Contract electronics manufacturers need a pick-and-place mounter: a machine that takes surface-mount parts from tape and sets them on pasted circuit boards, ahead of the reflow oven. Their products change several times a day. Operators therefore want to prepare tapes away from the line and exchange a whole group at once. Most parts are tiny chips, but each board also has some connectors that must be pressed down.

The machine stands between other conveyors. Boards arrive and leave at 900 mm over the floor, with the front edge fixed, carried on 3 mm at each edge. Support reaches to 9.5 mm from the machine's end, with hand-over signals to IPC-SMEMA-9851. Tapes are 8, 12 and 24 mm to IEC 60286-3, on 178 and 330 mm reels. Electrics follow IEC 60204-1.

| Need | Target or limit |
|---|---|
| Volume | 400 machines a year |
| Works cost, without feeders | €120,000 |
| Length in line; depth when loaded | 2,300; 2,600 mm |
| Roof height, without lamps | 1,600 mm, to see across the line |
| Mass | 3,200 kg |
| Boards | 60 x 60 to 650 x 610 mm, 0.5 to 6 mm thick |
| Parts already on the board | up to 35 mm tall |
| 8 mm tapes on board | at least 120 |
| Chips | 20,000 an hour, within ±40 µm |
| Heaviest part; pressing force | 50 g; 80 N |
| Exchanging a group of tapes | one person, hand force below 200 N, floor uneven by ±3 mm |
| Stop after a guard opens | 0.5 s |
| Mains | three-phase, 200 to 480 V, 3 kVA |
| Air | 0.5 MPa, 250 L/min |
| Room | 10 to 35 °C |

# The design

**Time and force set the heads**

1. **Carry many chips per trip.** 20,000 an hour leaves 0.18 s a part. From tape to the middle of the conveyor is 560 mm. At 2 m/s and 20 m/s² that takes 0.56/2 + 2/20 = 0.38 s, or 0.76 s there and back. A single nozzle would spend four times its budget on travel alone. Sixteen nozzles have 2.88 s per trip. Less travel, 2.12 s remain for two group picks and 16 placements, about 0.12 s a stroke, from which the camera pass and the moves between placements must still come.

2. **Use two unlike heads.** Spindles for 80 N need wide screw actuators, which cannot stand at tape pitch. The front head has 16 light spindles in two rows at 10.5 mm pitch. The rear head has three at 42 mm, each with an actuator rated at 140 N. Both heads on one gantry would leave one idle and add its mass. Two gantries let one pick while the other places.

3. **Turn each row with one servo.** Sixteen turning motors would not fit the pitch. One belt turns eight spindles, alternate ones in opposite senses, so angles are corrected nozzle by nozzle. Vacuum enters the hollow shafts by cross holes, in chambers closed by gap seals, 3.98 mm in 4.03 mm, which add no rubbing seal to a light spindle.

**Fast beams on a quiet frame**

4. **Drive each beam at both ends.** A motor at one end would let a head at the far end swing the beam. Two linear motors give 1,800 N peak, enough for 20 m/s² on 90 kg. A moving gantry is estimated at 55 kg. The beam is a closed 6063 extrusion of about 4,270 mm² section: 4,270 x 1,206 mm x 2.7 g/cm³ = 14 kg. Steel of that section would weigh 40 kg.

5. **Let the beam grow.** Ten kelvin lengthens the 1,142 mm between pivots by 0.26 mm. One pivot is fixed in its slider; the other hangs on four leaves, 1.5 mm thick and 25 mm long. Their stress is 3 x 72,000 x 1.5 x 0.26/25² = 135 MPa. In a room at 35 °C, 15 K above assembly, aluminium outgrows the steel base by another 0.2 mm. That makes about 240 MPa, under half the 500 MPa yield of 7075-T6. Crossed-roller pivots free the sliders from small differences between the ends.

6. **Put the mass below.** The base is welded from S235 plate. A cast base would need a pattern about 2 x 1.4 m in plan. Two GJL-300 castings carry the Y rails and arch over the conveyor. One gantry's peak force moves 2,810 kg at only 1,800/2,810 = 0.64 m/s². The rear half is the front half turned round, so both share most pieces, which serves the cost aim.

**Tapes that come and go**

7. **Dock four carts.** Feeders fixed to the machine would stop the line while every tape is reloaded; a cart stops it only for the exchange. Each cart has 17 slots at 21 mm, and a dual feeder puts two 8 mm tapes in a slot: 4 x 17 x 2 = 136 lanes. Lanes lie 10.5 mm apart, as the nozzles do, so one stroke can pick eight parts. A rack for 34 small reels would block a 330 mm reel, so two docked carts have the rack and two have rods for large reels. That alone would hold 68 small reels; two more carts with the rack, not in the model yet, are to come with the machine and bring it to 136. The chip head reaches only the front carts, so a steel nozzle with a 0.7 mm bore waits in the rear changer for chips from the rear ones.

8. **Lift the cart off the floor.** A cart standing on its castors would pass a 3 mm floor error to the pick height. Instead its table runs onto two rollers, and its nose climbs a 10° ramp onto pads. The castors then hang 4 mm clear. The ramps accept a floor 5 mm lower or 4 mm higher. Pins in slots align the table, and a spring-extended 12 mm bolt locks it.

9. **Locate each feeder near its pick.** A T-rail guides it, and a 4.96 mm key enters a 5 mm slot in the nose plate. A flat guide would stop the pockets of embossed tape, so guide and track have depth for them, in the 8 mm feeder for tape 3.5 mm thick. Round its sprocket the pockets reach in to a radius of 31 - 3.5 = 27.5 mm. The track's floor lies at 27.1 mm and the motor's seat at 24 mm, which leaves a wall of 3 mm. Spent tape falls through a funnel into a shear. Its 40 mm cylinder gives π/4 x 40² x 0.5 = 628 N; cutting both carts' tapes at once needs an estimated 500 N. Friction takes part of the difference, so the cutting force must be measured before release.

**Any board, one top face**

10. **Clamp upward against a lip.** Clamping to a fixed lower height would shift the placing face with thickness. Here the top always stops at 909 mm. A ball screw moves the rear rail from 50 to 687 mm width. The lift table always makes its full 30 mm stroke, and each clamp blade yields on two leaves, together 12 N/mm. A 0.5 mm board is held with 1.3 x 12 = 16 N a blade, a 6 mm board with 6.8 x 12 = 82 N. Magnetic pins under the board take the pressing force.

11. **Use two stations.** Their blades span 768 mm together, so long boards use both.

**Making 400 a year**

- Base: plates cut, welded and stress-relieved; the seats that set alignment are milled afterwards.
- Y frames: sand-cast with 1.5° draft and about 5 mm stock on most machined faces.
- Beams, sliders and conveyor rails: extruded, then milled. The clamping lip is part of the rail's section.
- Head frames and manifold: milled aluminium.
- Feeder bodies: A380 die castings. A typical load of 29 feeders makes 11,600 a year in three widths, at least 2,400 of each, which carries the dies. Cores draw from the open sides with 2.5° draft; rail, key and the tape guide ahead of the sprocket are milled.
- Outer covers: 1 to 2 mm DC01, laser-cut and mostly folded. Only the carts' bin fronts and the round switch cups need forming tools.
- Cutter blades and shear plates: D2, hardened and ground.
- Chip nozzles: fired zirconia with ground ends.

**Bought**

Linear motors, guides, scales, pivot bearings, ball splines, spindle motors, cylinders, valves, vacuum pump, cameras, drives, controller, safety relay, drag chains, feed motors with sprockets, castors and screens.

**Order of assembly**

1. Weld and machine the base; fit feet, dock rollers and contacts.
2. Fit cutters, transformer, pump and both gear plates through the bays.
3. Fit lift tables, width drive, conveyor rails, cameras and nozzle changers.
4. Bolt on the Y frames; fit rails, magnets and scales.
5. Fit sliders, beams, carriages and heads.
6. Add roof frame, Y chains, guards and harnesses.
7. Close with hoods, consoles and covers; dock the carts.

**Check against the brief**

| Target | Verdict |
|---|---|
| Volume | Processes chosen for 400 a year |
| Cost | Not costed, and six carts count, so a priced parts list is needed before release; shared halves, welded base and folded covers serve it |
| Length, depth | Met: 2,010 mm; about 2,310 mm with cart handles down |
| Roof | Met: 1,449 mm at the air cowl |
| Mass | Met: 2,810 kg with carts |
| Board hand-over | Met: belts at 900 mm, 3 mm support, carrying to 9.5 mm from the ends; signals to be tested |
| Board sizes | Met: 50 x 50 to 760 x 687 mm, 0.4 to 8 mm thick |
| Tall parts | Met: 47 mm from board to raised chip nozzles, leaving 12 mm for a held part |
| 120 tapes of 8 mm | Not yet met: the model's two rack carts hold 68. Two more must be added, for 4 x 34 = 136 with a rack cart in every dock. Chips from the rear carts cost speed: the rear head fetches them one a trip, with 0.76 s of travel, so the seldom used ones belong there. The 330 mm reels keep carts of their own, which then stand off the machine, so the connectors must come on 178 mm reels, in the eight slots that 120 tapes leave free. Whether they can is still to be asked of the buyer |
| Tape widths, reels | Met: feeders for 8, 12 and 24 mm, all with depth for embossed tape; rods for 178 and 330 mm reels |
| Rate, accuracy | To be tested; the stroke budget is tight, so a full cycle with camera pass, moves and waits for the other gantry must be worked out first. For ±40 µm, the beam's growth of 0.26 mm must be corrected with the mark camera |
| 50 g part | To be tested; the 8 mm cup's 4 N is eight times the weight, but at 20 m/s² friction alone must hold 1 N sideways. That takes a coefficient of 1/(4 - 0.5) = 0.29, which steel on plastic may not give, so heavy parts need a lower acceleration |
| 80 N | To be tested; the actuator's 140 N suffices, but the spindle motor's thrust rating needs confirming |
| Cart push | To be tested; estimate 130 to 170 N |
| Uneven floor | Met: 5 mm lower to 4 mm higher |
| Stop | To be tested; braking alone takes 55 x 2/1,800 = 0.06 s |
| Mains | Voltage met: the 2.5 kVA transformer takes three phases of 200 to 480 V; continuous draw to be tested |
| IEC 60204-1 | To be tested on the finished machine |
| Air | 200 L/min planned; to be tested |
| Room | To be tested; 700 W in 170 m³/h warms the electrics' air by 12 K |

**Trade-offs I accept**

- At each outermost 8 mm tape, one of the 16 nozzles falls short, by up to 3.4 mm. The other 15 reach it.
- The gantries share the space over the board and must give way to each other.
- Support pins are set by hand for each board type.
- The 18 mm suction cup suits parts larger than these tapes hold; it has no feeder yet.

design.py (build123d, millimetres) builds the pieces and their assembly, and ends with product, the parts list, where each made piece names the folder of its shop programs. Its other words: bodies: what moves as one, the first standing still; joins: how the copies of a body hold; joints: a tree, each at 0 in the pose drawn; stops: copies that meet at the end of a range; loops: pins that close a linkage; couples: gears, screws, belts and cables; followers: pushed along until they touch; springs: their two ends; cables: drawn only; order: each copy with the way it comes from, and how far; show: about six seconds of the product at work; yearly: how many are made in a year; spec: the ratings, loads, sizes and flows of such a product; drives: what moves each axis; tools: tool points with their payload; harnesses: wires and cables with their ends, holds and runs, cut to length. Part 1 of 11:

FILE: design.py
"""Modular pick-and-place mounter: two linear-motor gantries, one board lane, four feeder carts.

The rear half is the front half turned about z. Side pieces are drawn for the right side, end pieces for the front.
Each module (beam, head, conveyor rail, cart, feeder, console) has its own frame; z is the height over the floor, but on the pillars' slopes, as for the consoles, it runs up the slope.
"""
import math

from build123d import *


RIGHT, LEFT, BACK, FRONT, UP, DOWN = (1, 0, 0), (-1, 0, 0), (0, 1, 0), (0, -1, 0), (0, 0, 1), (0, 0, -1)
BOTH = (-1, 1)
HERE, TURNED = Location(), Rot(0, 0, 180)
HALVES = (HERE, TURNED)
CUT, KEEP = Mode.SUBTRACT, Mode.INTERSECT
ON_BASE = (Align.CENTER, Align.CENTER, Align.MIN)
TIGHT = 0.03  # interference of a press fit
DRAFT, CORE_DRAFT = 1.5, 2.5  # degrees, on cast and moulded walls, and inside die castings
CORE_ROOT = 0.6  # the floors of die-cast pockets are eased by a bevel
PIN_TAPER = 0.01  # a side, on bosses and their core pins
PITCH = {2: 0.4, 3: 0.5, 4: 0.7, 5: 0.8, 6: 1, 8: 1.25, 10: 1.5, 12: 1.75, 16: 2, 30: 3.5}
CLEARANCE = {2: 2.4, 3: 3.4, 4: 4.5, 5: 5.5, 6: 6.6, 8: 9, 10: 11, 12: 13.5}
CAP_HEAD = {2: (3.8, 1.5), 3: (5.5, 2.5), 4: (7, 3), 5: (8.5, 4), 6: (10, 5), 8: (13, 6), 12: (18, 10)}  # ISO 4762: head, key
BUTTON_HEAD = {3: (5.7, 1.65, 2), 4: (7.6, 2.2, 2.5), 5: (9.5, 2.75, 3), 6: (10.5, 3.3, 4), 10: (17.5, 5.5, 6)}  # ISO 7380: head, height, key

STEEL, SHEET, STAINLESS, C45 = "mild steel S235", "steel DC01", "stainless steel 304", "steel C45"
ALU, ALU_SHEET, ALU_SECTION, DIE_CAST = "aluminium 6061-T6", "aluminium 5052-H32", "aluminium 6063-T6", "aluminium A380"
WHITE, BLACK, GREY, BLUE = "#f1f0ee paint", "#232325 paint", "#55535a paint", "#1230c8 paint"
BRIGHT, DYED, ZINC, SATIN, GROUND = "aluminium", "#232325 anodised aluminium", "zinc steel", "stainless steel", "ground steel"


def about(half, middle=0):
    return middle - half, middle + half


# ---------------------------------------------------------------- sizes

# Envelope
HALF_W = 705
ROOF_Z = 1440
SKIN = 1.5  # cover sheet
SIDE = HALF_W - SKIN  # the face that side covers lie on
BAY = 559  # half width between the side boxes

# Base: a weldment
SOLE_X, SOLE_Y, SOLE_Z = (525, 703), 1015, (92, 112)
LASHING_X = (640, 690)  # threads for the transport brackets in the sole plates' ends
FOOT_X, FOOT_Y, FOOT_D = 625, (-845, 680), 150
FOOT_HEX, FOOT_FLATS, FOOT_NUT, FOOT_TOP = (28, 48), 32, (46, 15), 135
BOX_Y = 988  # half length of the side boxes
INNER_X, OUTER_X = (BAY, BAY + 20), (SIDE - 35, SIDE - 20)
CAP_Z = (717, 740)
WALL_Y = (450, 470)
FLOOR_TOP = SOLE_Z[1] + 15
DECK_Z = (662, 700)
DECK = DECK_Z[1]
HATCH_X, HATCH_Z = 450, (160, 565)  # way to the electrics
BAR_Z = (148, 702)  # screw rows of the lower covers
MAINS_AT = (FOOT_X, FOOT_Y[0] - 98, SOLE_Z[0])
RISER_X, RISER_Y, RISER_D = 630, (790, 925), (60, 54)  # cables rise through the Y frames' feet, and through their decks beyond the buffers
WALL_WAY_Z, HOSE_WAY_X = 640, 526  # notches in the cross walls for the docks' leads and hoses

# Y frames
YF_X, YF_Y, YF_TOP = BAY + 3, 990, 1200
YF_DECK, YF_WEB = 1010, (660, 678)
ARCH_Y, ARCH_TOP = 400, 968  # the conveyor passes under
YF_RIBS = (-753, -547, -341, -103, 103, 341, 547, 753)
YF_BAYS, YF_BAY_Z = ((452, 700), (716, 970)), (778, 976)
YF_STOCK = 5  # on the faces that are machined
LUG_X, LUG_Y = 606, (856, 880)
EYE_X, EYE_Y = 630, 580  # M16 for eye bolts

# Cart docks
LEDGE_X, LEDGE_Z = 465, (667, 695)
DOCK_RISE, RAMP_ANGLE = 4, 10  # a docked cart hangs on the ledges with its castors off the floor; the floor may lie 5 lower or 4 higher
PAD_Y, PAD_RISE, NOSE_RISE = -655, 4, 10  # the table's inner end lies on a pad behind PAD_Y; the ramps before the pad and under the table's nose
LEDGE_LOW, LEDGE_FRONT_Y, LEDGE_FRONT_Z, GUIDE_HALF = LEDGE_Z[1] - PAD_RISE, -920, LEDGE_Z[1] - 9, 22
ROLLER_X, ROLLER_Y, ROLLER_D, ROLLER_SEAT = 221.5, -940, 18, (26, 14)  # the table runs in on two rollers, which then carry its outer end
TABLE_PIN_X, TABLE_PIN_Y, TOE_D, TOE_Z = 215, -965, 9.9, LEDGE_FRONT_Z - 8  # the toes of its two pins align it, clear of their slots' floors
TOE_FLOOR = TOE_Z - 3
LOCK_X, LOCK_Y, LOCK_STROKE = 488, -640, 10
LOCK_PIN_D, LOCK_PIN_OUT, LOCK_PIN_NOSE, LOCK_THREAD = 11.97, 37, 2, (22, 11)  # LOCK_THREAD: M22 x 1.5
CONTACT_X, CONTACT_Z = -220, 745.5  # the axis on which the docking contacts meet as the cart rolls in, from the cart's middle
CART_CONTACT_Y, DOCK_CONTACT_Y, CONTACT_FACE, CONTACT_HEAD = -575, -539, -569, (9.5, 12, 7.5)  # their stems, their faces, and half their heads
ARM_Z = (790, 840)
DOCK_Y = -1000
GUARD_Y, GUARD_Z, GUARD_T = -855, 916, 3  # the guard's face, and the top of the feeders' ways through it
GUARD_STEP, GUARD_LIP, BANK_HALF = (-910, 966), -1016, 182  # it steps forward over the grips, and ends at the hood's edge
BLANK_Y, BLANK_T, BLANK_TOP = GUARD_Y - 2, 2, GUARD_STEP[1] - 3  # blanks shut the slots that have no feeder
BLANK_EDGES, BLANK_TAB, BLANK_HOLE = (-3.8, 10.2), (7.4, 8), (8, 9)  # from the middles of their first and last slot; width and depth of their tabs and of the holes for these

# Tape cutters
CUTTER_X, CUTTER_Y = 475, -580
BED_Z, BLADE_Z, BLADE_X = 596.4, (611.5, 626), 455
CUTTER_AXIS = sum(BLADE_Z) / 2
CUTTER_STROKE, CUTTER_GAP, CUTTER_LONG = 35, 0.05, 80
SHEAR_Z = (BLADE_Z[1] + CUTTER_GAP, BLADE_Z[1] + CUTTER_GAP + 7.5)
CUTTER_SLOT, SLOT_HALF = (-544, -526), 185
FUNNEL_FLANGE, FUNNEL_TOP, FUNNEL_WALL, FUNNEL_FLARE = SHEAR_Z[1] + 6, 721, 7.5, 2  # FUNNEL_WALL: at its foot
BLADE_HEEL, BLADE_RAKE, BLADE_WEDGE = -WALL_Y[1] - 4, 13, 60  # the raked edge cuts two tapes at a time, with about 250 N a cart
BLADE_MIDDLE, BLADE_TONGUE, TONGUE_Y = 70, 40, -790  # the tongue is guided over 316, so that the outermost tape takes 350 N to cut
SPUR_X, SPUR_Y = BLADE_TONGUE + 5, TONGUE_Y - CUTTER_STROKE - 3  # the bed under it
KEY_X, KEY_WIDE, KEY_HIGH, KEY_ROOT = 22, 20, 4, 0.5  # two keys of the bed guide the tongue
GREASE_AT = (0, -515, BED_Z)
BED_TOOLING = [(s * x, y, BED_Z) for s in BOTH for x, y in ((100, CUTTER_Y + 9), (CUTTER_X - 10, -545))]  # holes through its rims
GREASE_POCKETS = [*[(s * x, -487, BLADE_Z[0]) for s in BOTH for x in (90, 250, 410)], (0, TONGUE_Y + 20, BLADE_Z[0])]  # through the blade
CHUTE_HALF, CHUTE_Z, CHUTE_FRONT = (160, 192), (162, BED_Z - 2), -555  # it narrows to the bin's mouth

# Electrics under the deck
PANEL_Y, PANEL_T, PANEL_X, PANEL_TOP = -230, 2.5, 430, 520  # PANEL_Y: the face that carries the gear
PANEL_BAR_Y, PANEL_BAR_Z = (PANEL_Y + PANEL_T, PANEL_Y + PANEL_T + 30), (490, 510)  # it spans the base behind each plate's top
DRIVE_X, DRIVE_Z = (-320, -100), 400
ISLAND_X, CONTROLLER_X, AIR_UNIT_X = 65, 275, 385
DIN_Z, DIN_X = 410, (-420, 340)
DIN_ROW = [("Terminal row", -370), ("Breaker", -295), ("Contactor", -243), ("Contactor", -195), ("Safety relay", -158), ("Supply 24 V", -100), ("Supply 48 V", -10), ("Terminal row", 82), ("IO module", 202), ("Stepper driver", 305)]
TRAY_Z, TRAY_Y, TRAY_END = 165, (PANEL_Y - 215, PANEL_Y), RISER_Y[0] + 30
LANE_PITCH, TIE_PITCH = 27, 80
LANE_Y = [PANEL_Y - 35 - LANE_PITCH * k for k in range(7)]  # a harness each, in the trays
TOP_LANE_Y = [PANEL_Y + 25 + LANE_PITCH * k for k in range(2)]  # and on the gear plates' top flanges
TIE_X = [TIE_PITCH * k for k in range(-5, 6)]
PLATE_WAYS = {"Transformer": (250, PANEL_Y, 290), "Vacuum pump": (-200, PANEL_Y, 290)}
PLATE_WAY_D, MAINS_WAY_D, MAINS_WAY = 50, 32, (INNER_X[1] + 22, -TRAY_END, TRAY_Z + 24)
TRANSFORMER_X, PUMP_X, BAY_FAN_X = -250, 200, 485

BELT_Z, LIP_Z, RAIL_BOTTOM = 900, 909, 850
WIDTHS, BOARD_WIDE = (50, 687), 330  # range of the width setting, and as drawn
BOARD_LONG, BOARD_T = 330, 1.6
RAIL_HALF, RAIL_BACK, RAIL_FACE = 1003, -16, -0.3
FLARE, FLARE_LONG, FLARE_Z = 3, 12, BELT_Z - 2  # the lead-in at both ends, IPC-SMEMA-9851
FIXED_Y = -WIDTHS[1] / 2
PULLEY_X, PULLEY_D, PULLEY_ROOM = 995.5, 15, 984  # the belts carry to 9.5 from the machine's ends, half the gap of IPC-SMEMA-9851
PULLEY_Z = BELT_Z - 1 - PULLEY_D / 2
LEG_X, LEG_BACK, LEG_TOP = 470, RAIL_BACK - 15, 875
SCREW_Z, SCREW_LEAD = 745, 10
MOTOR_STAND_Y, TAIL_STAND_Y = -395, 400
TABLE_X, TABLE_HALF, TABLE_Z, TABLE_STROKE = 207, 177, (782.5, 792), 30
POST_Y, POST_D, POST_LONG, POST_FLATS, POST_ACROSS = 220, 19.98, 155, (-18, -6), 17
BUSH_BORE, BUSH_D, BUSH_LONG, BUSH_SEAT = 20, 32, 80, 35
HOME_SENSOR, HOME_SENSOR_REACH = (21, TAIL_STAND_Y + 15, SCREW_Z + 21), 39
BOARD_RUN = (TABLE_X + BOARD_LONG / 2 - RAIL_HALF, TABLE_X + BOARD_LONG / 2 + RAIL_HALF + 10)  # from the inlet until it has left
THINNEST_BOARD, LIP_T, LIP_HALF, LIP_OUT = 0.4, 3, 400, 4.5
CLAMP_Y, CLAMP_PIN_Z, CLAMP_TOP = (3.3, 5.3), 859, BELT_Z - 0.8  # at rest the blades lie clear under the board
CLAMP_LIFT = LIP_Z - CLAMP_TOP
CLAMP_LEAF_X, CLAMP_LEAF_Z, CLAMP_PRELOAD = (15, 165), (822, 828), 1.2  # CLAMP_PRELOAD: how far the leaves give under the thinnest board
CLAMP_FOOT = TABLE_Z[1] + TABLE_STROKE - CLAMP_LIFT + THINNEST_BOARD - CLAMP_PRELOAD
CLAMPED = CLAMP_FOOT - TABLE_Z[1] + LIP_Z - BELT_Z - BOARD_T
SENSOR_Z, SENSOR_TILT, SENSOR_SINK, SENSOR_LONG = 870.8, 45, 5.5, 14  # the sensors look up at the board's underside, between the belt's runs
WIDTH_CHAIN_X, WIDTH_CHAIN_R, WIDTH_CHAIN_SIZE, WIDTH_CHAIN_END = -527, 50, (42, 22), 110

# Stations between conveyor and feeders
SHELF_X, SHELF_Y, SHELF_Z = 330, (-484, -380), 795
STATION_Y, STATION_TOP, CAMERA_LEAD = -432, 900, 20  # CAMERA_LEAD: height and half width of its cables' way
CHANGER_X, CHANGER_TOP, REJECT_X, REJECT_HIGH = 190, 928, -190, 100
POCKETS = [(CHANGER_X + 21 * (k - 1.5), STATION_Y + 21 * (j - 1.5)) for j in range(4) for k in range(4)]
LARGE_POCKETS = [(CHANGER_X + s * 21, STATION_Y + t * 21) for t in BOTH for s in BOTH]
SHUTTER_STROKE, SHUTTER_T = 5, 2
CAMERA_WAY, SHUTTER_WAY, RAIL_WAY, LIFT_WAY, CHAIN_WAY = (95, STATION_Y), (315, -440), (400, -425), (TABLE_X, -70), (WIDTH_CHAIN_X, -30)  # through the deck
LAMP_WAY, SHUTTER_HOSE_WAY = (68, STATION_Y - 15), (298, -468)  # through the shelf

# Profile rail guides, catalogue sizes
GUIDE_25 = dict(rail=23, rail_high=23.6, waist=16.6, thread=6, screw=30, sink=9, high=40, gap=5.5, wide=48, long=114.4, steel=81, holes=(50, 35), nipple=12)  # rollers, for the tilt of the coil's pull
GUIDE_15 = dict(rail=15, rail_high=15, waist=11, thread=4, screw=20, sink=5.3, high=28, gap=4.3, wide=34, long=61.4, steel=39.4, holes=(26, 26), nipple=5.3)

# Gantries. A beam is drawn about its middle with the head toward +y
Y_TRAVEL, X_TRAVEL = (-700, 285), (-472, 472)  # of the beam's and the head's middle
Y_OVERRUN = 85  # a beam can run so much further inward before the other gantry stops it; its chain follows
POSE = {"front": (50, -510), "rear": (-290, -590)}  # head x and beam y, each in its own half
Y_RAIL_X, Y_RAIL_Z, Y_RAIL_LONG, Y_BLOCK_Y = 578, 1000, 1730, 91
Y_MOTOR_Z, MOTOR_HIGH, TRACK_T = 1092, 40, 8.2
SLIDER_X, SLIDER_Y = (540, YF_WEB[0] - MOTOR_HIGH), 130
SLIDER_Z = (Y_RAIL_Z + GUIDE_25["high"], Y_RAIL_Z + GUIDE_25["high"] + 20)
UPRIGHT_X, COIL_TOP, SLIDER_TOP = SLIDER_X[1] - 13, Y_MOTOR_Z + 38, 1154
BUFFER_X, BUFFER_Z, X_BUFFER_Z = 617, 1050, 1141
BUFFER_D, BUFFER_LONG, BUFFER_STROKE, BUFFER_SEAT = 14, 80, 12, 25  # BUFFER_SEAT: how deep those between the gantries sit in the sliders
HEAD_WAY = (554, 84)  # the sliders' corners are cut back to here for the head's overtravel
PIVOT_X, PIVOT_Z, PIVOT_SEAT, PIVOT_PAD = 571, (1048, 1058), 30 + TIGHT / 2, 37
PIVOT_LIP, PIVOT_THREAD, PIVOT_THREAD_TOP = 47, (58, 1), PIVOT_Z[0] - 2  # a ring nut M58 x 1 clamps the outer ring under the slider's lip
STUB_TOP = PIVOT_Z[1] - 0.5  # the stub ends short of the beam, so that its screw clamps the inner ring
BEAM_X, BEAM_Y, BEAM_Z, BEAM_FLOOR = 603, 50, (PIVOT_Z[1], 1195), 1073
X_RAIL_Z, X_RAIL_LONG = (1069, 1185), 1110
X_MOTOR_Z, X_SHOULDER = sum(X_RAIL_Z) / 2, 3
CARRIAGE_Y = (BEAM_Y + GUIDE_15["high"], BEAM_Y + GUIDE_15["high"] + 12)
CARRIAGE_X, CARRIAGE_TOP = 65, 1215
X_TRACK_Y = CARRIAGE_Y[0] - MOTOR_HIGH
CHAIN_WIDE, CHAIN_HIGH, CHAIN_R, CHAIN_PITCH = 73, 35, 55, 46
CHAIN_LANE = 17
CHAIN_LANES = (-CHAIN_LANE, 0, CHAIN_LANE)  # power, signals, air
X_CHAIN_Y, X_CHAIN_Z, X_CHAIN_END = -92, 1069, 50
Y_CHAIN_X, Y_CHAIN_Z, Y_CHAIN_END = -655, YF_TOP + 3, 85
BRACKET_Z = Y_CHAIN_Z + 2 * CHAIN_R + CHAIN_HIGH + 1
CHAIN_TRAY_X, CHAIN_TRAY_T, CROSSING_Y = (-480, 530), 3, (-153, -141)  # the far coil's and reader's cables lie beside the X chain
JUNCTION_X, JUNCTION_Y, JUNCTION_Z, JUNCTION_WALL = (-118, 45), (-40, 60), (CARRIAGE_TOP + 6, 1300), 2.5
JUNCTION_LANES = (-102, -86, -70)
X_SCALE_Y = (41, 49)

# Heads, drawn about their middle in the beam's frame
HEAD_X, HEAD_Y, HEAD_TOP = 64, (CARRIAGE_Y[1], CARRIAGE_Y[1] + 10), 1335
HEAD_FRONT = 150
HANDLE_SPAN, HANDLE_RISE, HANDLE_BEND, HANDLE_ROD = (97, 143), (-11, 26), 12, 5.9
NOZZLE_LONG = 21  # from its step to its tip
HOLDER_MOUTH, HOLDER_SEAT, HOLDER_LONG = 0.1, 7, 18  # from the step to the holder's mouth, the shaft's end and the holder's top
NOZZLE_NECK, NOZZLE_FLANGE = (-4.5, -2), (-6.5, -4.5)  # the changer's shutter slides into the neck, over the flange
CHIP_FLANGE, LARGE_FLANGE = 10, 22
SUCKER_BORE, CUP_BORE, SUCKER_DEEP, SUCKER_HIGH = 18, 8, 1.5, 4
LANE = 10.5  # pitch of 8 mm tapes, and so of the nozzles
ROW_Y, ROW_APART = 128.5, 21
ROWS = [Pos(0, ROW_Y, 0) * half for half in HALVES]
SPINDLES = [(LANE * (k - 3.75), -ROW_APART / 2) for k in range(8)]  # in a row's frame; the rows stand half a pitch apart
CHIP_TIP, CHIP_STROKE = 956, 50
SPLINE_Z, TURN_BELT_Z = (997, 1017), (1020, 1024)
MANIFOLD_X, MANIFOLD_Z, WING_TOP, SHAFT_FIT = 44.5, (1030, 1100), 1034, 4.03
SPLINE_D = 3.98  # the gap seals' play comes off the shaft
DATUM_EDGE, DATUM_HIGH = (1092, 1104), 4  # the frame's edge that manifold and seal plate lie against
VALVE_Z = (1088, 1056)  # each row's ports
VALVES_Z, GALLERY_Y = (1036, 1098), HEAD_FRONT + 8
SPRING_Z = (MANIFOLD_Z[1] + 4, 1194)
SPRING_D, SPRING_WIRE, SPRING_COILS, SPRING_FREE = 6.7, 0.4, 30, 120  # 0.9 N holds a spindle up with the power off
BANK_Z = (1204, 1274)
TURN_MOTOR_X, BELT_TAKE_UP = 55, (-0.4, 0.8)
PULLEY_TEETH, SPINDLE_TEETH, BELT_PITCH, BELT_BAND, BELT_TOOTH = 36, 24, 1, 0.3, 0.4  # BELT_BAND: between the tooth roots, with the cords in its middle
MOTOR_PULLEY, SPINDLE_PULLEY = (round(teeth * BELT_PITCH / math.pi - BELT_BAND, 2) for teeth in (PULLEY_TEETH, SPINDLE_TEETH))  # over the tips
HEAVY_X, HEAVY_Y = (-42, 0, 42), 139
HEAVY_TIP, HEAVY_STROKE = 996, 90
ARM_Y, ARM_FOOT, AXIS_BOARD_Z = (124, 128), (1040, 1044), 1285
ARM_CHEEK, ARM_DEEP = (10.7, 12.5), 20

# Side covers
SKIRT_Z, SEAM_Z, BROW_Z = 113, 732, 1096
GAP = 1  # between covers
LOWER_SEAM, MIDDLE_Y = 75, 490
LOWER_SHORT_Y, LOWER_LONG_Y = (105, 525, 950), (-700, 45)  # their screws
CORNER_ROWS = {-1: dict.fromkeys((758, 1230), (555, 820))}  # the corner covers' screws, by height
CORNER_ROWS[1] = {**CORNER_ROWS[-1], 986: (555, 820, 975)}
PORT_Y, PORT_Z, PORT_D = (540, -355), 568, 72
INLET = (-700, 230)  # the square opening for air and network lines
VENT_Z, VENT_Y = 1141, [856 - 206 * k for k in range(6)] + [206 * k - 856 for k in range(3)]
FAN_Y = -444
CHANNEL_T, TUBE_Y, TUBE = 3, (-535, -495), 40
TUBE_TOP = ROOF_Z - SKIN - CHANNEL_T

# Pillars
PILLAR_Y, PILLAR_X, PILLAR_T, CHAMFER = 1005, BAY - 2, 2, 12
PILLAR_TONGUE, SERVICE_PORT = (104, 7), (592, 66)  # width and height of the tongue that a pillar's foot stands on; the port's place on the lower slope
PILLAR_MID = (BAY + 4 + OUTER_X[1]) / 2
LEAN_OUT, LEAN_IN = 7, 11.5  # degrees, below and above the brow
BROW_Y = PILLAR_Y + (BROW_Z - SEAM_Z) * math.tan(math.radians(LEAN_OUT))
EAVE_Y = BROW_Y - (ROOF_Z - BROW_Z) * math.tan(math.radians(LEAN_IN))
WAIST = Location((0, -PILLAR_Y, SEAM_Z), (LEAN_OUT, 0, 0))  # frames on the two slopes: y points into the machine, z up the slope
SLOPE = Location((0, -BROW_Y, BROW_Z), (-LEAN_IN, 0, 0))
WAIST_LONG = (BROW_Z - SEAM_Z) / math.cos(math.radians(LEAN_OUT))
SLOPE_LONG = (ROOF_Z - SKIN - BROW_Z) / math.cos(math.radians(LEAN_IN))
SWITCH_Z, CUP_D, CUP_DEEP = 622, 98, 22

# Hoods
HOOD_MID, HOOD_HALF, HOOD_BOTTOM, HOOD_OPEN = -75, 480, 1034, 75
HINGE_Y, HINGE_Z, HINGE_X = -540.5, ROOF_Z - 1, about(395, HOOD_MID)
WINDOW_HALF, WINDOW_UP, SKYLIGHT_Y = 457, (28, 308), (-930, -600)
CHEEK_X = (466, 470)  # from the hood's middle
STAY_X = (-6, 2)  # the cheek and the lug that take the gas spring's pins are thicker
STRUT_FOOT, STRUT_HEAD = (-600, 1385), (-900, 1416)
CHEEK_END = -556  # the cheeks reach back beside the hinges
HOOD_TUBE, HOOD_TUBE_AT = (32, 2), (-961, 1418)  # diameter and wall; it ties both cheeks to the one gas spring, under the eave

# Consoles, on the upper slope
CONSOLE_X, CONSOLE_UP, CONSOLE_OUT = (412, 694), (-14, 108), 42
SCREEN_UP, SCREEN_OUT = (132, 348), (27, 60)
CONSOLE_MID, BOX_WALL = sum(CONSOLE_X) / 2, 3
BUTTONS_AT, SELECTOR_AT, STOP_AT = [(478, 64), (596, 64), (508, 19), (566, 19)], (537, 64), (652, 22)
CONSOLE_WAY, SCREEN_WAY = (620, 0, 60), (640, 0, 200)
DOCK_BUTTON = (608, 134)  # on the lower slope
LAMP_AT = (677, -806)
COWL_X, COWL_Y, COWL_HIGH = (232, 412), (150, 330), 8
TOWER_X, TOWER_Z = 632, ROOF_Z + 32

# Conveyor extensions
EXT_X, EXT_Y, EXT_Z = (HALF_W, HALF_W + 300), 470, (835, 1035)
MOUTH_Y, MOUTH_Z = 380, (858, 968)
THROAT_Y, THROAT_Z = 420, (842, ARCH_TOP)
EXT_WINDOW_X, EXT_WINDOW_Y = (730, 975), 395

# Feeder carts, drawn about their middle in x
CART_X, CART_IN, CART_T, CART_OUT = 261.5, 196, 4, 700  # CART_OUT: how far it rolls until it is free
CART_TOE, CART_FACE, CART_BACK, CART_HEEL = -1112, -980, -700, -510
CASTOR_HIGH = 70
SKID_Z, CASTOR_X, CASTOR_Y = (CASTOR_HIGH + DOCK_RISE, CASTOR_HIGH + DOCK_RISE + 10), 202, (-1088, -540)
FEEDER_TABLE_X, FEEDER_TABLE_Y, FEEDER_TABLE_Z = 238, (-985, -553), (LEDGE_Z[1], 735)
SLOT_X = [2 * LANE * (k - 8) for k in range(17)]
PAN_TOP, BIN_TOP, BIN_T, BIN_END, BIN_LIP = 162, 145, 1.2, -476, 191.5
BIN_RIVETS = [(114, 114), (88, 114), (104, 94), (78, 94), (116, 54), (78, 60), (102, 30), (78, 30)]  # on its front's right half
BIN_SECTION = [(166, BIN_TOP), (166, 125), (107, 22)]  # its right half
HANDLE_X, HANDLE_PIVOT, HANDLE_LEAN, HANDLE_LONG, HANDLE_D, HANDLE_SWING = 198, (-1030, 600), 14.5, 440, 22, 90
HANDLE_TAIL, HANDLE_BAR, HANDLE_R, HANDLE_WALL = 12, 335, 48, 1.5
ROD_D = 12
CART_BOARD_X, CART_BOARD_HALF, CART_BOARD_Z = (-232, 196), 11, 710  # the feeders' sockets under the slots
CART_INLET_X, BOARD_LIP, BOARD_SLOT = -215, 1.5, 1.8  # the board slides in behind two lips of the table
SLOT_SWITCH_X, SLOT_SWITCH_Z = 7.2, 4.3  # two switches beside each socket, one in each safety loop
CART_LOOP_Z, CART_LEAD_X, CART_LEAD_WAY, CART_LEAD_END = 490, -190, 8, -640
NOSE_PLATE_X, NOSE_PLATE_Y, NOSE_PLATE_TOP = 176, (-521, -509), 872  # it holds the feeders' noses in line
NOSE_EAR_X, NOSE_EAR_Y, NOSE_EAR_T, NOSE_PEG_Y, NOSE_PEG = (181, 206), -590, 12, -572, (12, 14)

# Reels (y and z of the middle, diameter) and tapes, IEC 60286-3
UPPER_REEL, LOWER_REEL, LARGE_REEL = (-1020, 562, 178), (-1043, 258, 178), (-978, 366, 330)
TAPE_T, REEL_RIM, SMALL_FLANGE, REEL_FLANGE = 0.8, 9, 2, 2.5
TAPE_POCKETS = {12: (16, 9, 7.4, 5), 24: (24, 13, 19, 10)}  # embossed tapes: pitch, length, width and depth of the pockets
DIVIDER_HIGH, DIVIDER_FINGER, DIVIDER_PITCH = 0.4, 2.6, 4 * LANE  # DIVIDER_HIGH: of a reel's radius, over its middle
REEL_ASIDE = {8: 0, 12: 0, 24: -4.2}  # a reel lies so far beside its feeder's lane, by the width of its tape

# Tape feeders
PICK_Y, SPROCKET_Z, SPROCKET_TEETH, SPROCKET_T = -560, 876, 48, 0.8
SPROCKET_R = SPROCKET_TEETH * 4 / 2 / math.pi  # to the middle of the tape
FEEDER_NOSE, FEEDER_HEEL, FEEDER_TAIL, FEEDER_TOP = -523, -995, -1150, 904
GRIP_Y, GRIP_Z = (-975, -866), (842, 958)
TAPE_IN, TAPE_RUN, THREADING_Y = -1132, 790, FEEDER_TAIL + 13
FEEDER_WEB, LINE_WIDE, TRACK_GAP = 2.5, 1.4, {"Dual": 2.6, "Narrow": 3, "Wide": 3.6}
TRACK_DROP = {"Dual": 2.2, "Narrow": 5, "Wide": 10.2}  # the floor lies so much lower for embossed tapes: 3.5 thick at 8 mm; the wider ones may be 6.5 and 12, IEC 60286-3
TRACK_Y, TRACK_Z = (-624, -594), SPROCKET_Z + SPROCKET_R - TAPE_T / 2  # the milled guide ahead of the sprocket
TAPE_LEDGES, PICK_WINDOW = (3, 0.5), {"Dual": 8, "Narrow": 8, "Wide": 14}  # under the punched and the plain edge; half the window's length
PEEL_LIP_END, PEEL_LIP_GAP, PEEL_LIP_R = {"Dual": 6, "Narrow": 6, "Wide": 9}, 0.2, 1.5  # the cover film turns back round the lip, so far before the pick
FILM_T, FILM_EDGES, FILM_SLOT_Y = 0.1, (2.6, 0.1), (-805, -785)  # FILM_EDGES: from the tape's punched and plain edge
PEEL_Y, PEEL_Z, PEEL_D, PEEL_ROLLER, PEEL_IDLER, PEEL_CAN = -845, 870, 44, 12, 8, (10, 20, -12.5)  # PEEL_CAN: diameter, length and height of the motor
PEEL_LEAD_Y = PEEL_Y + 18
HEEL_Y, HEEL_LOW, PLUG_SEAT = FEEDER_TABLE_Y[0] - 3, 702, 5.2  # the heel carries the feeder's plug and presses its slot's switches
NOSE_KEY_Y, NOSE_KEY_Z, NOSE_KEY, NOSE_SLOT = -513, (858, 870), 4.96, 5
FEED_MOTORS = {"Dual": ("Twin feed", 48, 8.5, 0.15), "Narrow": ("Feed", 42, 13, 0.25), "Wide": ("Wide feed", 30, 26, 0.25)}  # name, diameter, length, torque
FEEDER_LEAD_Z = 760
PEG_D, PEG_LONG = 5, 7  # a tail is pressed on with two
FEEDERS = {  # width, tape width, middle of each tape
    "Dual": (20.4, 8, (-LANE / 2, LANE / 2)),
    "Narrow": (18, 12, (-1.8,)),
    "Wide": (33, 24, (-3.3,)),
}
CART_LOADS = {  # slot, feeder, reel
    "front cart a": [(k, "Dual", None) for k in range(17)],
    "front cart b": [*[(k, "Narrow", "Card reel") for k in range(5)], (5, "Narrow", "Narrow reel"), *[(k, "Wide", f"{look} reel") for k, look in zip(range(7, 16, 2), ("Black", "Wide", "Pale", "Pale", "Wide"))]],
    "rear cart a": [(1, "Wide", "Black reel")],
    "rear cart b": [],
}
EMPTY_LANES = {"Upper reel": (3, 10, 14), "Lower reel": (5, 12, 15)}
BLANKS = {"front cart b": ("Slot blank", 16), "rear cart a": ("Long blank", 2), "rear cart b": ("Bank blank", 0)}  # each from this slot to the last

PIECES, PLACES, BODIES = {}, {}, {"frame": []}
ORDER, JOINS, JOINTS, STOPS, LOOPS, COUPLES, FOLLOWERS, SPRINGS, DRIVES, TOOLS, HARNESSES = ([] for _ in range(11))


# ---------------------------------------------------------------- features

def frame(at, way):
    return Plane(origin=at, z_dir=way).location


def rounded_path(points, closed=False):
    """The edges through corners (u, v) or (u, v, radius)."""
    corners = []
    for before, corner, after in zip([points[-1], *points], points, [*points[1:], points[0]]):
        here, radius = Vector(*corner[:2]), sum(corner[2:])
        a, b = ((Vector(*p[:2]) - here).normalized() for p in (before, after))
        half = math.acos(max(-1, min(1, a.dot(b)))) / 2
        reach = radius / math.tan(half)
        corners.append([here + a * reach, here + (a + b).normalized() * (radius / math.sin(half) - radius), here + b * reach] if radius else [here])
    edges = []
    for corner, following in zip(corners, [*corners[1:], corners[0 if closed else -1]]):
        if len(corner) == 3:
            edges.append(Edge.make_three_point_arc(*corner))
        if (following[0] - corner[-1]).length > 1e-6:
            edges.append(Edge.make_line(corner[-1], following[0]))
    return edges


def outline(points):
    return Face(Wire(rounded_path(points, True)))


def oblong(u, v, radius=0):
    return [(u[0], v[0], radius), (u[1], v[0], radius), (u[1], v[1], radius), (u[0], v[1], radius)]


def prism(axis, span, *shapes, mode=Mode.ADD):
    """Outlines extruded over a span of an axis. They are drawn in (y, z) for X, (x, z) for Y and (x, y) for Z."""
    low, high = sorted(span)
    plane = {"X": Plane.YZ.offset(low), "Y": Plane.XZ.offset(-high), "Z": Plane.XY.offset(low)}[axis]
    extrude([plane * (s if isinstance(s, Face) else outline(s)) for s in shapes], high - low, dir=plane.z_dir, mode=mode)


def block(x, y, z, mode=Mode.ADD):
    with Locations((sum(x) / 2, sum(y) / 2, sum(z) / 2)):
        Box(abs(x[1] - x[0]), abs(y[1] - y[0]), abs(z[1] - z[0]), mode=mode)


def boss(d, length, way, *starts, mode=Mode.ADD):
    with Locations(*[frame(start, way) for start in starts]):
        Cylinder(d / 2, length, align=ON_BASE, mode=mode)


def bore(d, length, way, *starts):
    boss(d, length, way, *starts, mode=CUT)


def core(d, pitch=None):
    """The tap drill of a thread."""
    return round(d - (pitch or PITCH[d]), 1)


def stepped_holes(places, *steps):
    """The rooms of holes that go down from their places, each step a diameter and the depth where it ends."""
    depths = [0, *(depth for _, depth in steps)]
    profile = [(d / 2, -depth) for (d, _), span in zip(steps, zip(depths, depths[1:])) for depth in span]
    hole = Solid.revolve(Plane.XZ * outline([(0, 0), *profile, (0, -depths[-1])]), 360, Axis.Z)
    return [place * hole for place in places]


def tapped(d, depth, way, *starts):
    """Blind threads; the tap drill goes two pitches further."""
    add(stepped_holes([frame(start, -Vector(way)) for start in starts], (d, depth), (core(d), depth + 2 * PITCH[d])), mode=CUT)


def stud(d, shoulder, tip):
    """The profile of a threaded end, from the relief at its shoulder to its chamfered tip."""
    pitch, out = PITCH[d], math.copysign(1, tip - shoulder)
    root, relief = d / 2 - 0.8 * pitch, shoulder + out * 2 * pitch
    return [(root, shoulder), (root, relief), (d / 2, relief), (d / 2, tip - out * 0.8 * pitch), (root, tip), (0, tip)]


def draft_form(points, depth, root=0, draft=DRAFT, ease=fillet):
    """An outline that stands on z = 0, or hangs under it, and narrows by the draft; root: how much its far end is eased."""
    with BuildPart() as form:
        face = points if isinstance(points, Face) else outline(points)
        extrude(face if face.normal_at().Z > 0 else -face, abs(depth), taper=draft)
        if root:
            ease(form.faces().sort_by(Axis.Z)[-1].edges(), root)
    return form.part if depth > 0 else form.part.mirror(Plane.XY)


def drafted(plane, points, depth, root=0, mode=Mode.ADD, draft=DRAFT):
    add(plane * draft_form(points, depth, root, draft), mode=mode)


def round_face(d, at):
    return Pos(*at) * Face(Wire.make_circle(d / 2))


def turned(profile, mode=Mode.ADD):
    """A profile of (radius, z) revolved about z."""
    revolve(Plane.XZ * outline(profile), Axis.Z, mode=mode)


def d_bore(d, span):
    """A bonding seat along z for a shaft with a flat of 0.5 toward +x."""
    with BuildSketch(Plane.XY.offset(span[0])) as seat:
        Circle(d / 2 + 0.02)
        split(bisect_by=Plane.YZ.offset(d / 2 - 0.48), keep=Keep.BOTTOM)
    extrude(seat.sketch, span[1] - span[0], mode=CUT)


def d_shaft(d, span, flat):
    boss(d, span[1] - span[0], UP, (0, 0, span[0]))
    block((d / 2 - 0.5, d / 2), about(d / 2), (span[1] - flat, span[1]), CUT)


def polygon(across_flats, sides=6, at=(0, 0)):
    radius = across_flats / 2 / math.cos(math.pi / sides)
    return [(at[0] + radius * math.cos((2 * k + (sides == 8)) * math.pi / sides), at[1] + radius * math.sin((2 * k + (sides == 8)) * math.pi / sides)) for k in range(sides)]


def beside(path, distance):
    """The path moved to its left; corner radii follow."""
    ways = [(Vector(*b[:2]) - Vector(*a[:2])).normalized() for a, b in zip(path, path[1:])]
    moved = []
    for corner, a, b in zip(path, [ways[0], *ways], [*ways, ways[-1]]):
        shift = Vector(-a.Y - b.Y, a.X + b.X) * (distance / (1 + a.dot(b)))
        radius = sum(corner[2:])
        moved.append((corner[0] + shift.X, corner[1] + shift.Y, radius and radius - distance * math.copysign(1, a.cross(b).Z)))
    return moved


def band(path, width):
    """The outline of a strip centred on a path."""
    return beside(path, width / 2) + beside(path, -width / 2)[::-1]


def fold(path, t):
    """The section of a folded sheet that lies to the left of a path, bent to an inside radius of t unless a corner names its own."""
    face = [path[0]]
    for a, b, c in zip(path, path[1:], path[2:]):
        outside = (b[0] - a[0]) * (c[1] - b[1]) > (b[1] - a[1]) * (c[0] - b[0])
        face.append(b if len(b) == 3 else (*b, 2 * t if outside else t))
    face.append(path[-1])
    return face + beside(face, t)[::-1]


def belt(wheels, t):
    """The side view of an endless belt that runs anticlockwise over wheels (u, v, radius); a negative radius lies outside the loop."""
    def loop(grow):
        runs = []
        for a, b in zip(wheels, [*wheels[1:], wheels[0]]):
            angle = math.atan2(b[1] - a[1], b[0] - a[0]) - math.acos((a[2] - b[2]) / math.dist(a[:2], b[:2]))
            runs.append(angle)
        on = lambda w, angle: (w[0] + (w[2] + grow) * math.cos(angle), w[1] + (w[2] + grow) * math.sin(angle))
        edges = []
        for k, wheel in enumerate(wheels):
            wrap = (runs[k] - runs[k - 1]) % math.copysign(2 * math.pi, wheel[2])
            edges += [Edge.make_three_point_arc(on(wheel, runs[k - 1]), on(wheel, runs[k - 1] + wrap / 2), on(wheel, runs[k])),
                      Edge.make_line(on(wheel, runs[k]), on(wheels[(k + 1) % len(wheels)], runs[k]))]
        return Wire(edges)
    return Face(loop(t), [loop(0)])


def bent(points, radius, d, wall=0):
    """Rod or tube bent through points."""
    with BuildLine() as line:
        FilletPolyline(*points, radius=radius)
    with BuildSketch(Plane(origin=points[0], z_dir=Vector(points[1]) - Vector(points[0]))) as section:
        Circle(d / 2)
        if wall:
            Circle(d / 2 - wall, mode=CUT)
    sweep(section.sketch, line.wire())


# ---------------------------------------------------------------- screws and their holes

class Screws:
    """Like screws that point one way. points: where the heads bear; grip: what they pass before the thread; sink: depth of the counterbore."""

    def __init__(self, d, length, way, grip, points, sink=0, head="Cap"):
        self.d, self.length, self.way, self.grip, self.points, self.sink = d, length, way, grip, points, sink
        self.piece = f"{head} screw M{d}x{length}"
        self.standard = f"{'ISO4762' if head == 'Cap' else 'ISO7380'} M{d}x{length}"

    def places(self, within=(HERE,), depth=0):
        return [place * frame(point, -Vector(self.way)) * Pos(0, 0, -depth) for place in within for point in self.points]

    def threads(self, place=HERE):
        """The tapped holes, for a bought piece that stands at place."""
        ends = (self.places([place.inverse()], depth) for depth in (self.grip, self.length + 1.5 * PITCH[self.d]))
        return [thread(self.d, numbers(a.position), numbers(b.position)) for a, b in zip(*ends)]


def buttons(d, length, way, grip, points):
    return Screws(d, length, way, grip, points, head="Button")


def rail_screws(guide, pitch, count):
    seat = guide["rail_high"] - guide["sink"]
    return Screws(guide["thread"], guide["screw"], DOWN, seat, [((k - (count - 1) / 2) * pitch, 0, seat) for k in range(count)], guide["sink"])


def block_screws(guide, length, grip, sink=0):
    return Screws(guide["thread"], length, DOWN, grip, [(s * guide["holes"][0] / 2, t * guide["holes"][1] / 2, guide["high"] + grip) for s in BOTH for t in BOTH], sink)


def numbers(vector):
    return [round(v, 4) + 0 for v in vector]


def thread(d, start, end, male=False, pitch=None):
    return {"male": male, "d": d, "pitch": pitch or PITCH[d], "from": list(start), "to": list(end)}


def clear(*sets, within=(HERE,)):
    """Clearance holes and counterbores."""
    holes = []
    for s in sets:
        counterbore = [(CAP_HEAD[s.d][0] + 1, s.sink)] if s.sink else []
        holes += stepped_holes(s.places(within, -s.sink), *counterbore, (CLEARANCE[s.d], s.sink + s.grip))
    add(holes, mode=CUT)


def tap(*sets, within=(HERE,), through=0):
    """Tapped holes that end 1.5 pitches past the screw, their tap drill two pitches further, or go through a thickness."""
    holes = []
    for s in sets:
        depth = through or s.length - s.grip + 1.5 * PITCH[s.d]
        pilot = [] if through else [(core(s.d), depth + 2 * PITCH[s.d])]
        holes += stepped_holes(s.places(within, s.grip), (s.d, depth), *pilot)
    add(holes, mode=CUT)


def screw_bosses(screws, long):
    """Moulded bosses behind tapped holes; they thicken toward the wall that carries them."""
    with Locations(*screws.places(depth=screws.grip + long)):
        Cone(screws.d + long * PIN_TAPER, screws.d, long, align=ON_BASE)


def core_bosses(screws, long):
    with Locations(*screws.places(depth=screws.grip + long)):
        Cone(core(screws.d) / 2 - 0.1 - long * PIN_TAPER, core(screws.d) / 2 - 0.1, long, align=ON_BASE, mode=CUT)


def shelled(form, wall, mouth):
    """A form hollowed to an even wall from the face that looks toward mouth."""
    with BuildPart() as shell:
        add(form)
        offset(amount=-wall, openings=shell.faces().sort_by(Axis((0, 0, 0), mouth))[-1])
    return shell.part


def make_cap_screw(d, length):
    head, key = CAP_HEAD[d]
    with BuildPart() as screw:
        turned([(0, -length), (d / 2, -length), (d / 2, 0), (head / 2, 0), (head / 2, 0.9 * d), (head / 2 - 0.1 * d, d), (0, d)])
        prism("Z", (0.45 * d, d), polygon(key), mode=CUT)
    return screw.part


def make_button_screw(d, length):
    head, high, key = BUTTON_HEAD[d]
    with BuildPart() as screw:
        with BuildSketch(Plane.XZ):
            with BuildLine():
                Polyline((0.62 * key, high), (0, high), (0, -length), (d / 2, -length), (d / 2, 0), (head / 2, 0), (head / 2, 0.15 * high))
                RadiusArc((0.62 * key, high), (head / 2, 0.15 * high), 0.6 * head)
            make_face()
        revolve(axis=Axis.Z)
        prism("Z", (0.4 * high, high), polygon(key), mode=CUT)
    return screw.part


def shoulder_screw(shoulder, length, d, reach, head, high):
    """ISO 7379, standing on the end of its shoulder."""
    with BuildPart() as screw:
        turned([(0, -reach), (d / 2, -reach), (d / 2, 0), (shoulder / 2, 0), (shoulder / 2, length), (head / 2, length), (head / 2, length + high), (0, length + high)])
        prism("Z", (length + high / 2, length + high), polygon(shoulder / 2), mode=CUT)
    return screw.part


# ---------------------------------------------------------------- the parts list and the order of assembly

def made(name, material, finish, **words):
    PIECES[name] = {"folder": name.lower().replace(" ", "_"), "material": material, "finish": finish, **words}
    return lambda function: function


def bought(name, sold_as, material, finish, grams, **words):
    PIECES[name] = {"bought": sold_as, "material": material, "finish": finish, "grams": grams, **words}
    return lambda function: function


class Bench:
    """Fits copies to one body, in one module's frame, and notes each step."""

    def __init__(self, place=HERE, body="frame", steps=ORDER):
        self.place, self.body, self.steps = place, body, steps

    def on(self, body=None, at=HERE):
        return Bench(self.place * at, body or self.body, self.steps)

    def aside(self, body=None, at=HERE):
        return Bench(self.place * at, body or self.body, [])

    def point(self, point):
        return numbers((self.place * Pos(*point)).position)

    def way(self, way):
        return numbers(Vector(self.point(way)) - self.place.position)

    def copy(self, piece, at=HERE, body=None, **joins):
        PLACES.setdefault(piece, []).append(self.place * at)
        name = f"{piece}-{len(PLACES[piece])}"
        BODIES.setdefault(body or self.body, []).append(name)
        for how, others in joins.items():
            JOINS.extend([name, other, how] for other in ([others] if isinstance(others, str) else others))
        return name

    def step(self, names, way=None, travel=60, **words):
        """way: where the copies come from, or a list of moves from their place outward."""
        if isinstance(way, list):
            words["path"] = [self.way(move) for move in way]
        elif way:
            words.update({"from": self.way(way), "travel": travel})
        self.steps.append({"put": list(names), **words})
        return names

    def put(self, piece, way=None, travel=60, at=HERE, body=None, **joins):
        return self.step([self.copy(piece, at, body, **joins)], way, travel)[0]

    def row(self, piece, places, way, travel=60, **joins):
        return self.step([self.copy(piece, at, **joins) for at in places], way, travel)

    def unit(self, fixed, moving, body, way, travel=60, at=HERE, **joins):
        return self.step([self.copy(fixed, at, **joins), self.copy(moving, at, body)], way, travel)

    def screw(self, *sets, within=(HERE,), then=()):
        """then: the rest of the way out, where screws are brought in round a corner."""
        names = []
        for s in sets:
            PIECES[s.piece] = {"bought": s.standard, "finish": ZINC}
            for place in within:
                way, travel = Bench(place).way(tuple(-Vector(s.way))), s.length + s.sink + 2
                names += self.row(s.piece, s.places([place]), [tuple(Vector(way) * travel), *then] if then else tuple(way), travel)
        return names

    def mount(self, name, group, way, travel=60):
        ORDER.append({"group": name, "steps": group.steps})
        self.step(["@" + name], way, travel)

    def joint(self, name, kind, moves, at, axis, span=None, **words):
        JOINTS.append({"name": name, "type": kind, "on": self.body, "moves": moves, "at": self.point(at), "axis": self.way(axis), **({"range": list(span)} if span else {}), **words})
        return name


def drive(joint, by, rated, peak, speed, brake=False):
    DRIVES.append({"joint": joint, "by": list(by), "rated": rated, "peak": peak, "speed": speed, "brake": brake})


def stop(joint, at, *between):
    STOPS.append({"joint": joint, "at": at, "between": list(between)})


def copies(name, piece):
    return [place * piece for place in PLACES[name]]


# ---------------------------------------------------------------- seats and screw patterns, each shared by the pieces that it joins

YF_BOLTS = Screws(12, 55, DOWN, 35, [(630, s * y, CAP_Z[1] + 35) for s in BOTH for y in (520, 900)])
LOCKS_AT = {s: Pos(s * LOCK_X, LOCK_Y, LEDGE_Z[0]) * Rot(0, 0, 45 * s - 45) for s in BOTH}
ARM_SCREWS = {s: Screws(8, 45, (s, 0, 0), 28 + GUARD_T, [(s * (YF_X - 28 - GUARD_T), y, sum(ARM_Z) / 2) for y in (-680, -832)]) for s in BOTH}
GUIDE_SCREWS = Screws(8, 40, UP, LEDGE_LOW - LEDGE_Z[0], [(0, y, LEDGE_Z[0]) for y in (-705, -820)])
NOSE_SCREWS = buttons(10, 25, BACK, 10, [(s * 30, DOCK_Y - 10, 602) for s in BOTH])
BED_SCREWS = Screws(8, 40, FRONT, 20, [(x, -WALL_Y[0], BED_Z + 7.5) for x in (-400, 400)])
SHEAR_SCREWS = Screws(6, 25, DOWN, FUNNEL_FLANGE - SHEAR_Z[0], [(x, CUTTER_Y + 9, FUNNEL_FLANGE) for x in (-150, 150)] + [(s * (CUTTER_X - 10), -502, FUNNEL_FLANGE) for s in BOTH])
CUTTER_AT = Pos(0, -WALL_Y[0], CUTTER_AXIS) * Rot(90, 0, 0)
CUTTER_SCREWS = Screws(5, 90, UP, CUTTER_LONG, [(s * 19, s * 19, -CUTTER_LONG) for s in BOTH])
BAY_SCREWS = buttons(5, 10, BACK, SKIN, [(s * (HATCH_X + 18), -WALL_Y[1] - SKIN, z) for s in BOTH for z in (200, 530)])

PANEL_SCREWS = Screws(6, 12, DOWN, PANEL_T, [(s * 400, PANEL_Y - 25, FLOOR_TOP + PANEL_T) for s in BOTH])
PANEL_TOP_SCREWS = Screws(6, 16, BACK, PANEL_T, [(s * 415, PANEL_Y, sum(PANEL_BAR_Z) / 2) for s in BOTH])
INLET_EARTH_AT = Pos(INNER_X[1], -880, 600) * Rot(0, 0, 90)
POWER_EARTH_AT, DRIVE_EARTH_AT = (Pos(s * 350, PANEL_Y, 255) for s in BOTH)  # both on the isolator's side
EARTH_STUD = Screws(5, 8, BACK, 0, [(0, 0, 0)])
EARTH_TAB_X = 34  # on the back of the switch cup
TRANSFORMER_SCREWS = Screws(8, 16, DOWN, 4, [(TRANSFORMER_X + s * 120, t * 95, FLOOR_TOP + 4) for s in BOTH for t in BOTH])

PUMP_SCREWS = Screws(8, 20, DOWN, 8, [(PUMP_X + s * 110 - 60, t * 115, FLOOR_TOP + 8) for s in BOTH for t in BOTH])
BAY_FAN_AT = Pos(BAY_FAN_X, 0, FLOOR_TOP)
BAY_FAN_SCREWS = Screws(4, 60, DOWN, 50, [(s * 52.5, -s * 52.5, 50) for s in BOTH])
DRIVES_AT = [Pos(x, PANEL_Y, DRIVE_Z) for x in DRIVE_X]
DRIVE_SCREWS = Screws(4, 8, BACK, 4, [(s * 95, -4, s * 78) for s in BOTH])
CONTROLLER_AT = Pos(CONTROLLER_X, PANEL_Y, DRIVE_Z)
CONTROLLER_SCREWS = Screws(4, 8, BACK, 4, [(s * 135, -4, 0) for s in BOTH])
DIN_SCREWS = buttons(4, 6, BACK, 1, [(x, PANEL_Y - 1, DIN_Z) for x in (DIN_X[0] + 10, DIN_X[1] - 10)])
CABLE_TRAY_SCREWS = buttons(5, 10, BACK, SKIN, [(s * 350, PANEL_Y - SKIN, TRAY_Z + 36) for s in BOTH])
AIR_UNIT_AT, ISLAND_AT = Pos(AIR_UNIT_X, PANEL_Y, DRIVE_Z), Pos(ISLAND_X, PANEL_Y, DRIVE_Z)
AIR_UNIT_SCREWS = Screws(4, 8, BACK, 4, [(s * 39, -4, 0) for s in BOTH])
ISLAND_SCREWS = Screws(4, 8, BACK, 4, [(s * 46, -4, s * 40) for s in BOTH])

FIXED_RAIL, MOVING_RAIL = Pos(0, FIXED_Y, 0), Pos(0, FIXED_Y + BOARD_WIDE, 0) * TURNED
LEGS = [Pos(s * LEG_X, 0, 0) for s in BOTH]
LEG_SCREWS = Screws(6, 25, BACK, 15, [(s * 14, LEG_BACK, 862) for s in BOTH])
LEG_FOOT_SCREWS = Screws(8, 25, DOWN, 12, [(s * 13, -50, DECK + 12) for s in BOTH])
BELT_MOTOR_AT = Pos(PULLEY_X, RAIL_BACK, PULLEY_Z) * Rot(-90, 0, 0)
BELT_MOTOR_CASE, BELT_GEAR_LONG = Pos(-14, 8.5, 0), 12  # from its output
BELT_MOTOR_SCREWS = Screws(3, 12, DOWN, 8.5, [tuple((BELT_MOTOR_CASE * Pos(s * 15.5, 8, 8.5)).position) for s in BOTH], 7.2)
CLAMP_PINS = [(s * TABLE_X + t * 130, CLAMP_Y[0] - 0.1, CLAMP_PIN_Z) for s in BOTH for t in BOTH]
SENSOR_X = BOARD_LONG / 2 - 2  # from a station's middle
SENSORS = [Pos(x, RAIL_BACK, SENSOR_Z) * Rot(-SENSOR_TILT, 0, 0) for x in (*about(TABLE_X + SENSOR_X), RAIL_HALF - 95)]  # at both stations and at the outlet
WIDTH_RAILS = [Pos(s * LEG_X, 20, DECK) * Rot(0, 0, 90) for s in BOTH]
WIDTH_RAIL_SCREWS = rail_screws(GUIDE_15, 220, 4)
WIDTH_BLOCK_AT = Pos(0, 10, DECK) * Rot(0, 0, 90)
WIDTH_BLOCK_SCREWS = block_screws(GUIDE_15, 16, 12)
WIDTH_CHAIN_AT = Pos(WIDTH_CHAIN_X, FIXED_Y + sum(WIDTHS) / 2 + WIDTH_CHAIN_END, DECK) * Rot(0, 0, 90)
WIDTH_CHAIN_SCREWS = buttons(5, 12, DOWN, 5, [(-28, 0, 5)])
CHAIN_ARM_SCREWS = buttons(4, 8, BACK, 2, [(s * 14 - WIDTH_CHAIN_X, RAIL_BACK - 2, 862) for s in BOTH])
NUT_SCREWS = Screws(5, 20, BACK, 10, [(s * 19, LEG_BACK - 10, SCREW_Z) for s in BOTH])
WIDTH_MOTOR_AT = Pos(0, MOTOR_STAND_Y, SCREW_Z) * Rot(-90, 0, 0)
WIDTH_MOTOR_SCREWS = Screws(4, 12, UP, 5, [(s * 23.57, t * 23.57, -5) for s in BOTH for t in BOTH])  # NEMA 23
MOTOR_STAND_SCREWS = Screws(6, 25, DOWN, 12, [(s * 40, MOTOR_STAND_Y + 7.5, DECK + 12) for s in BOTH])
TAIL_STAND_SCREWS = Screws(6, 25, DOWN, 12, [(s * 40, TAIL_STAND_Y + 7.5, DECK + 12) for s in BOTH])
LIFTS = [Pos(s * TABLE_X, 0, DECK + 75) for s in BOTH]
LIFT_SCREWS = Screws(5, 90, DOWN, 75, [(s * 19, s * 19, 0) for s in BOTH])
TABLE_SCREW = Screws(8, 20, DOWN, 10, [(0, 0, TABLE_Z[1])])
SHELF_SCREWS = Screws(6, 16, DOWN, 4, [(s * (SHELF_X + 18), STATION_Y, DECK + 4) for s in BOTH])
CAMERA_HOUSING_SCREWS = Screws(4, 12, UP, 4, [(s * 41, STATION_Y + s * 41, SHELF_Z - 4) for s in BOTH])
PART_CAMERA_SCREWS = Screws(4, 10, UP, 4, [(s * 20, STATION_Y, SHELF_Z - 4) for s in BOTH])
CHANGER_SCREWS = Screws(4, 12, UP, 4, [(CHANGER_X + s * 30, STATION_Y, SHELF_Z - 4) for s in BOTH])
SHUTTER_AT = Pos(CHANGER_X + 75, STATION_Y, CHANGER_TOP - 16) * Rot(0, -90, 0)
SHUTTER_SCREWS = Screws(3, 45, UP, 40, [(s * 8, s * 8, -40) for s in BOTH])

Y_RAIL_AT = Pos(Y_RAIL_X, 0, Y_RAIL_Z) * Rot(0, 0, 90)
Y_RAIL_SCREWS = rail_screws(GUIDE_25, 120, 14)
Y_TRACK_SCREWS = Screws(5, 12, RIGHT, 3, [(YF_WEB[0] - 3, y, Y_MOTOR_Z + (-1) ** k * 34) for k, y in enumerate(range(-805, 806, 230))], TRACK_T - 3)
Y_BLOCKS = [Y_RAIL_AT * half * Pos(Y_BLOCK_Y, 0, 0) for half in HALVES[::-1]]
Y_BLOCK_SCREWS = block_screws(GUIDE_25, 20, 13.5, 6.5)
Y_COIL_SCREWS = Screws(5, 20, RIGHT, 13, [(UPRIGHT_X, s * 100, Y_MOTOR_Z + t * 25) for s in BOTH for t in BOTH])
Y_READER_SCREWS = {s: Screws(4, 30, (0, -s, 0), 22, [(550, s * (SLIDER_Y + 22), BUFFER_Z)]) for s in BOTH}
PIVOT_SCREWS = Screws(8, 30, DOWN, BEAM_FLOOR - PIVOT_Z[1], [(PIVOT_X, 0, BEAM_FLOOR)])
X_RAILS = [Pos(0, BEAM_Y, z) * Rot(-90, 0, 0) for z in X_RAIL_Z]
X_RAIL_SCREWS = rail_screws(GUIDE_15, 120, 10)
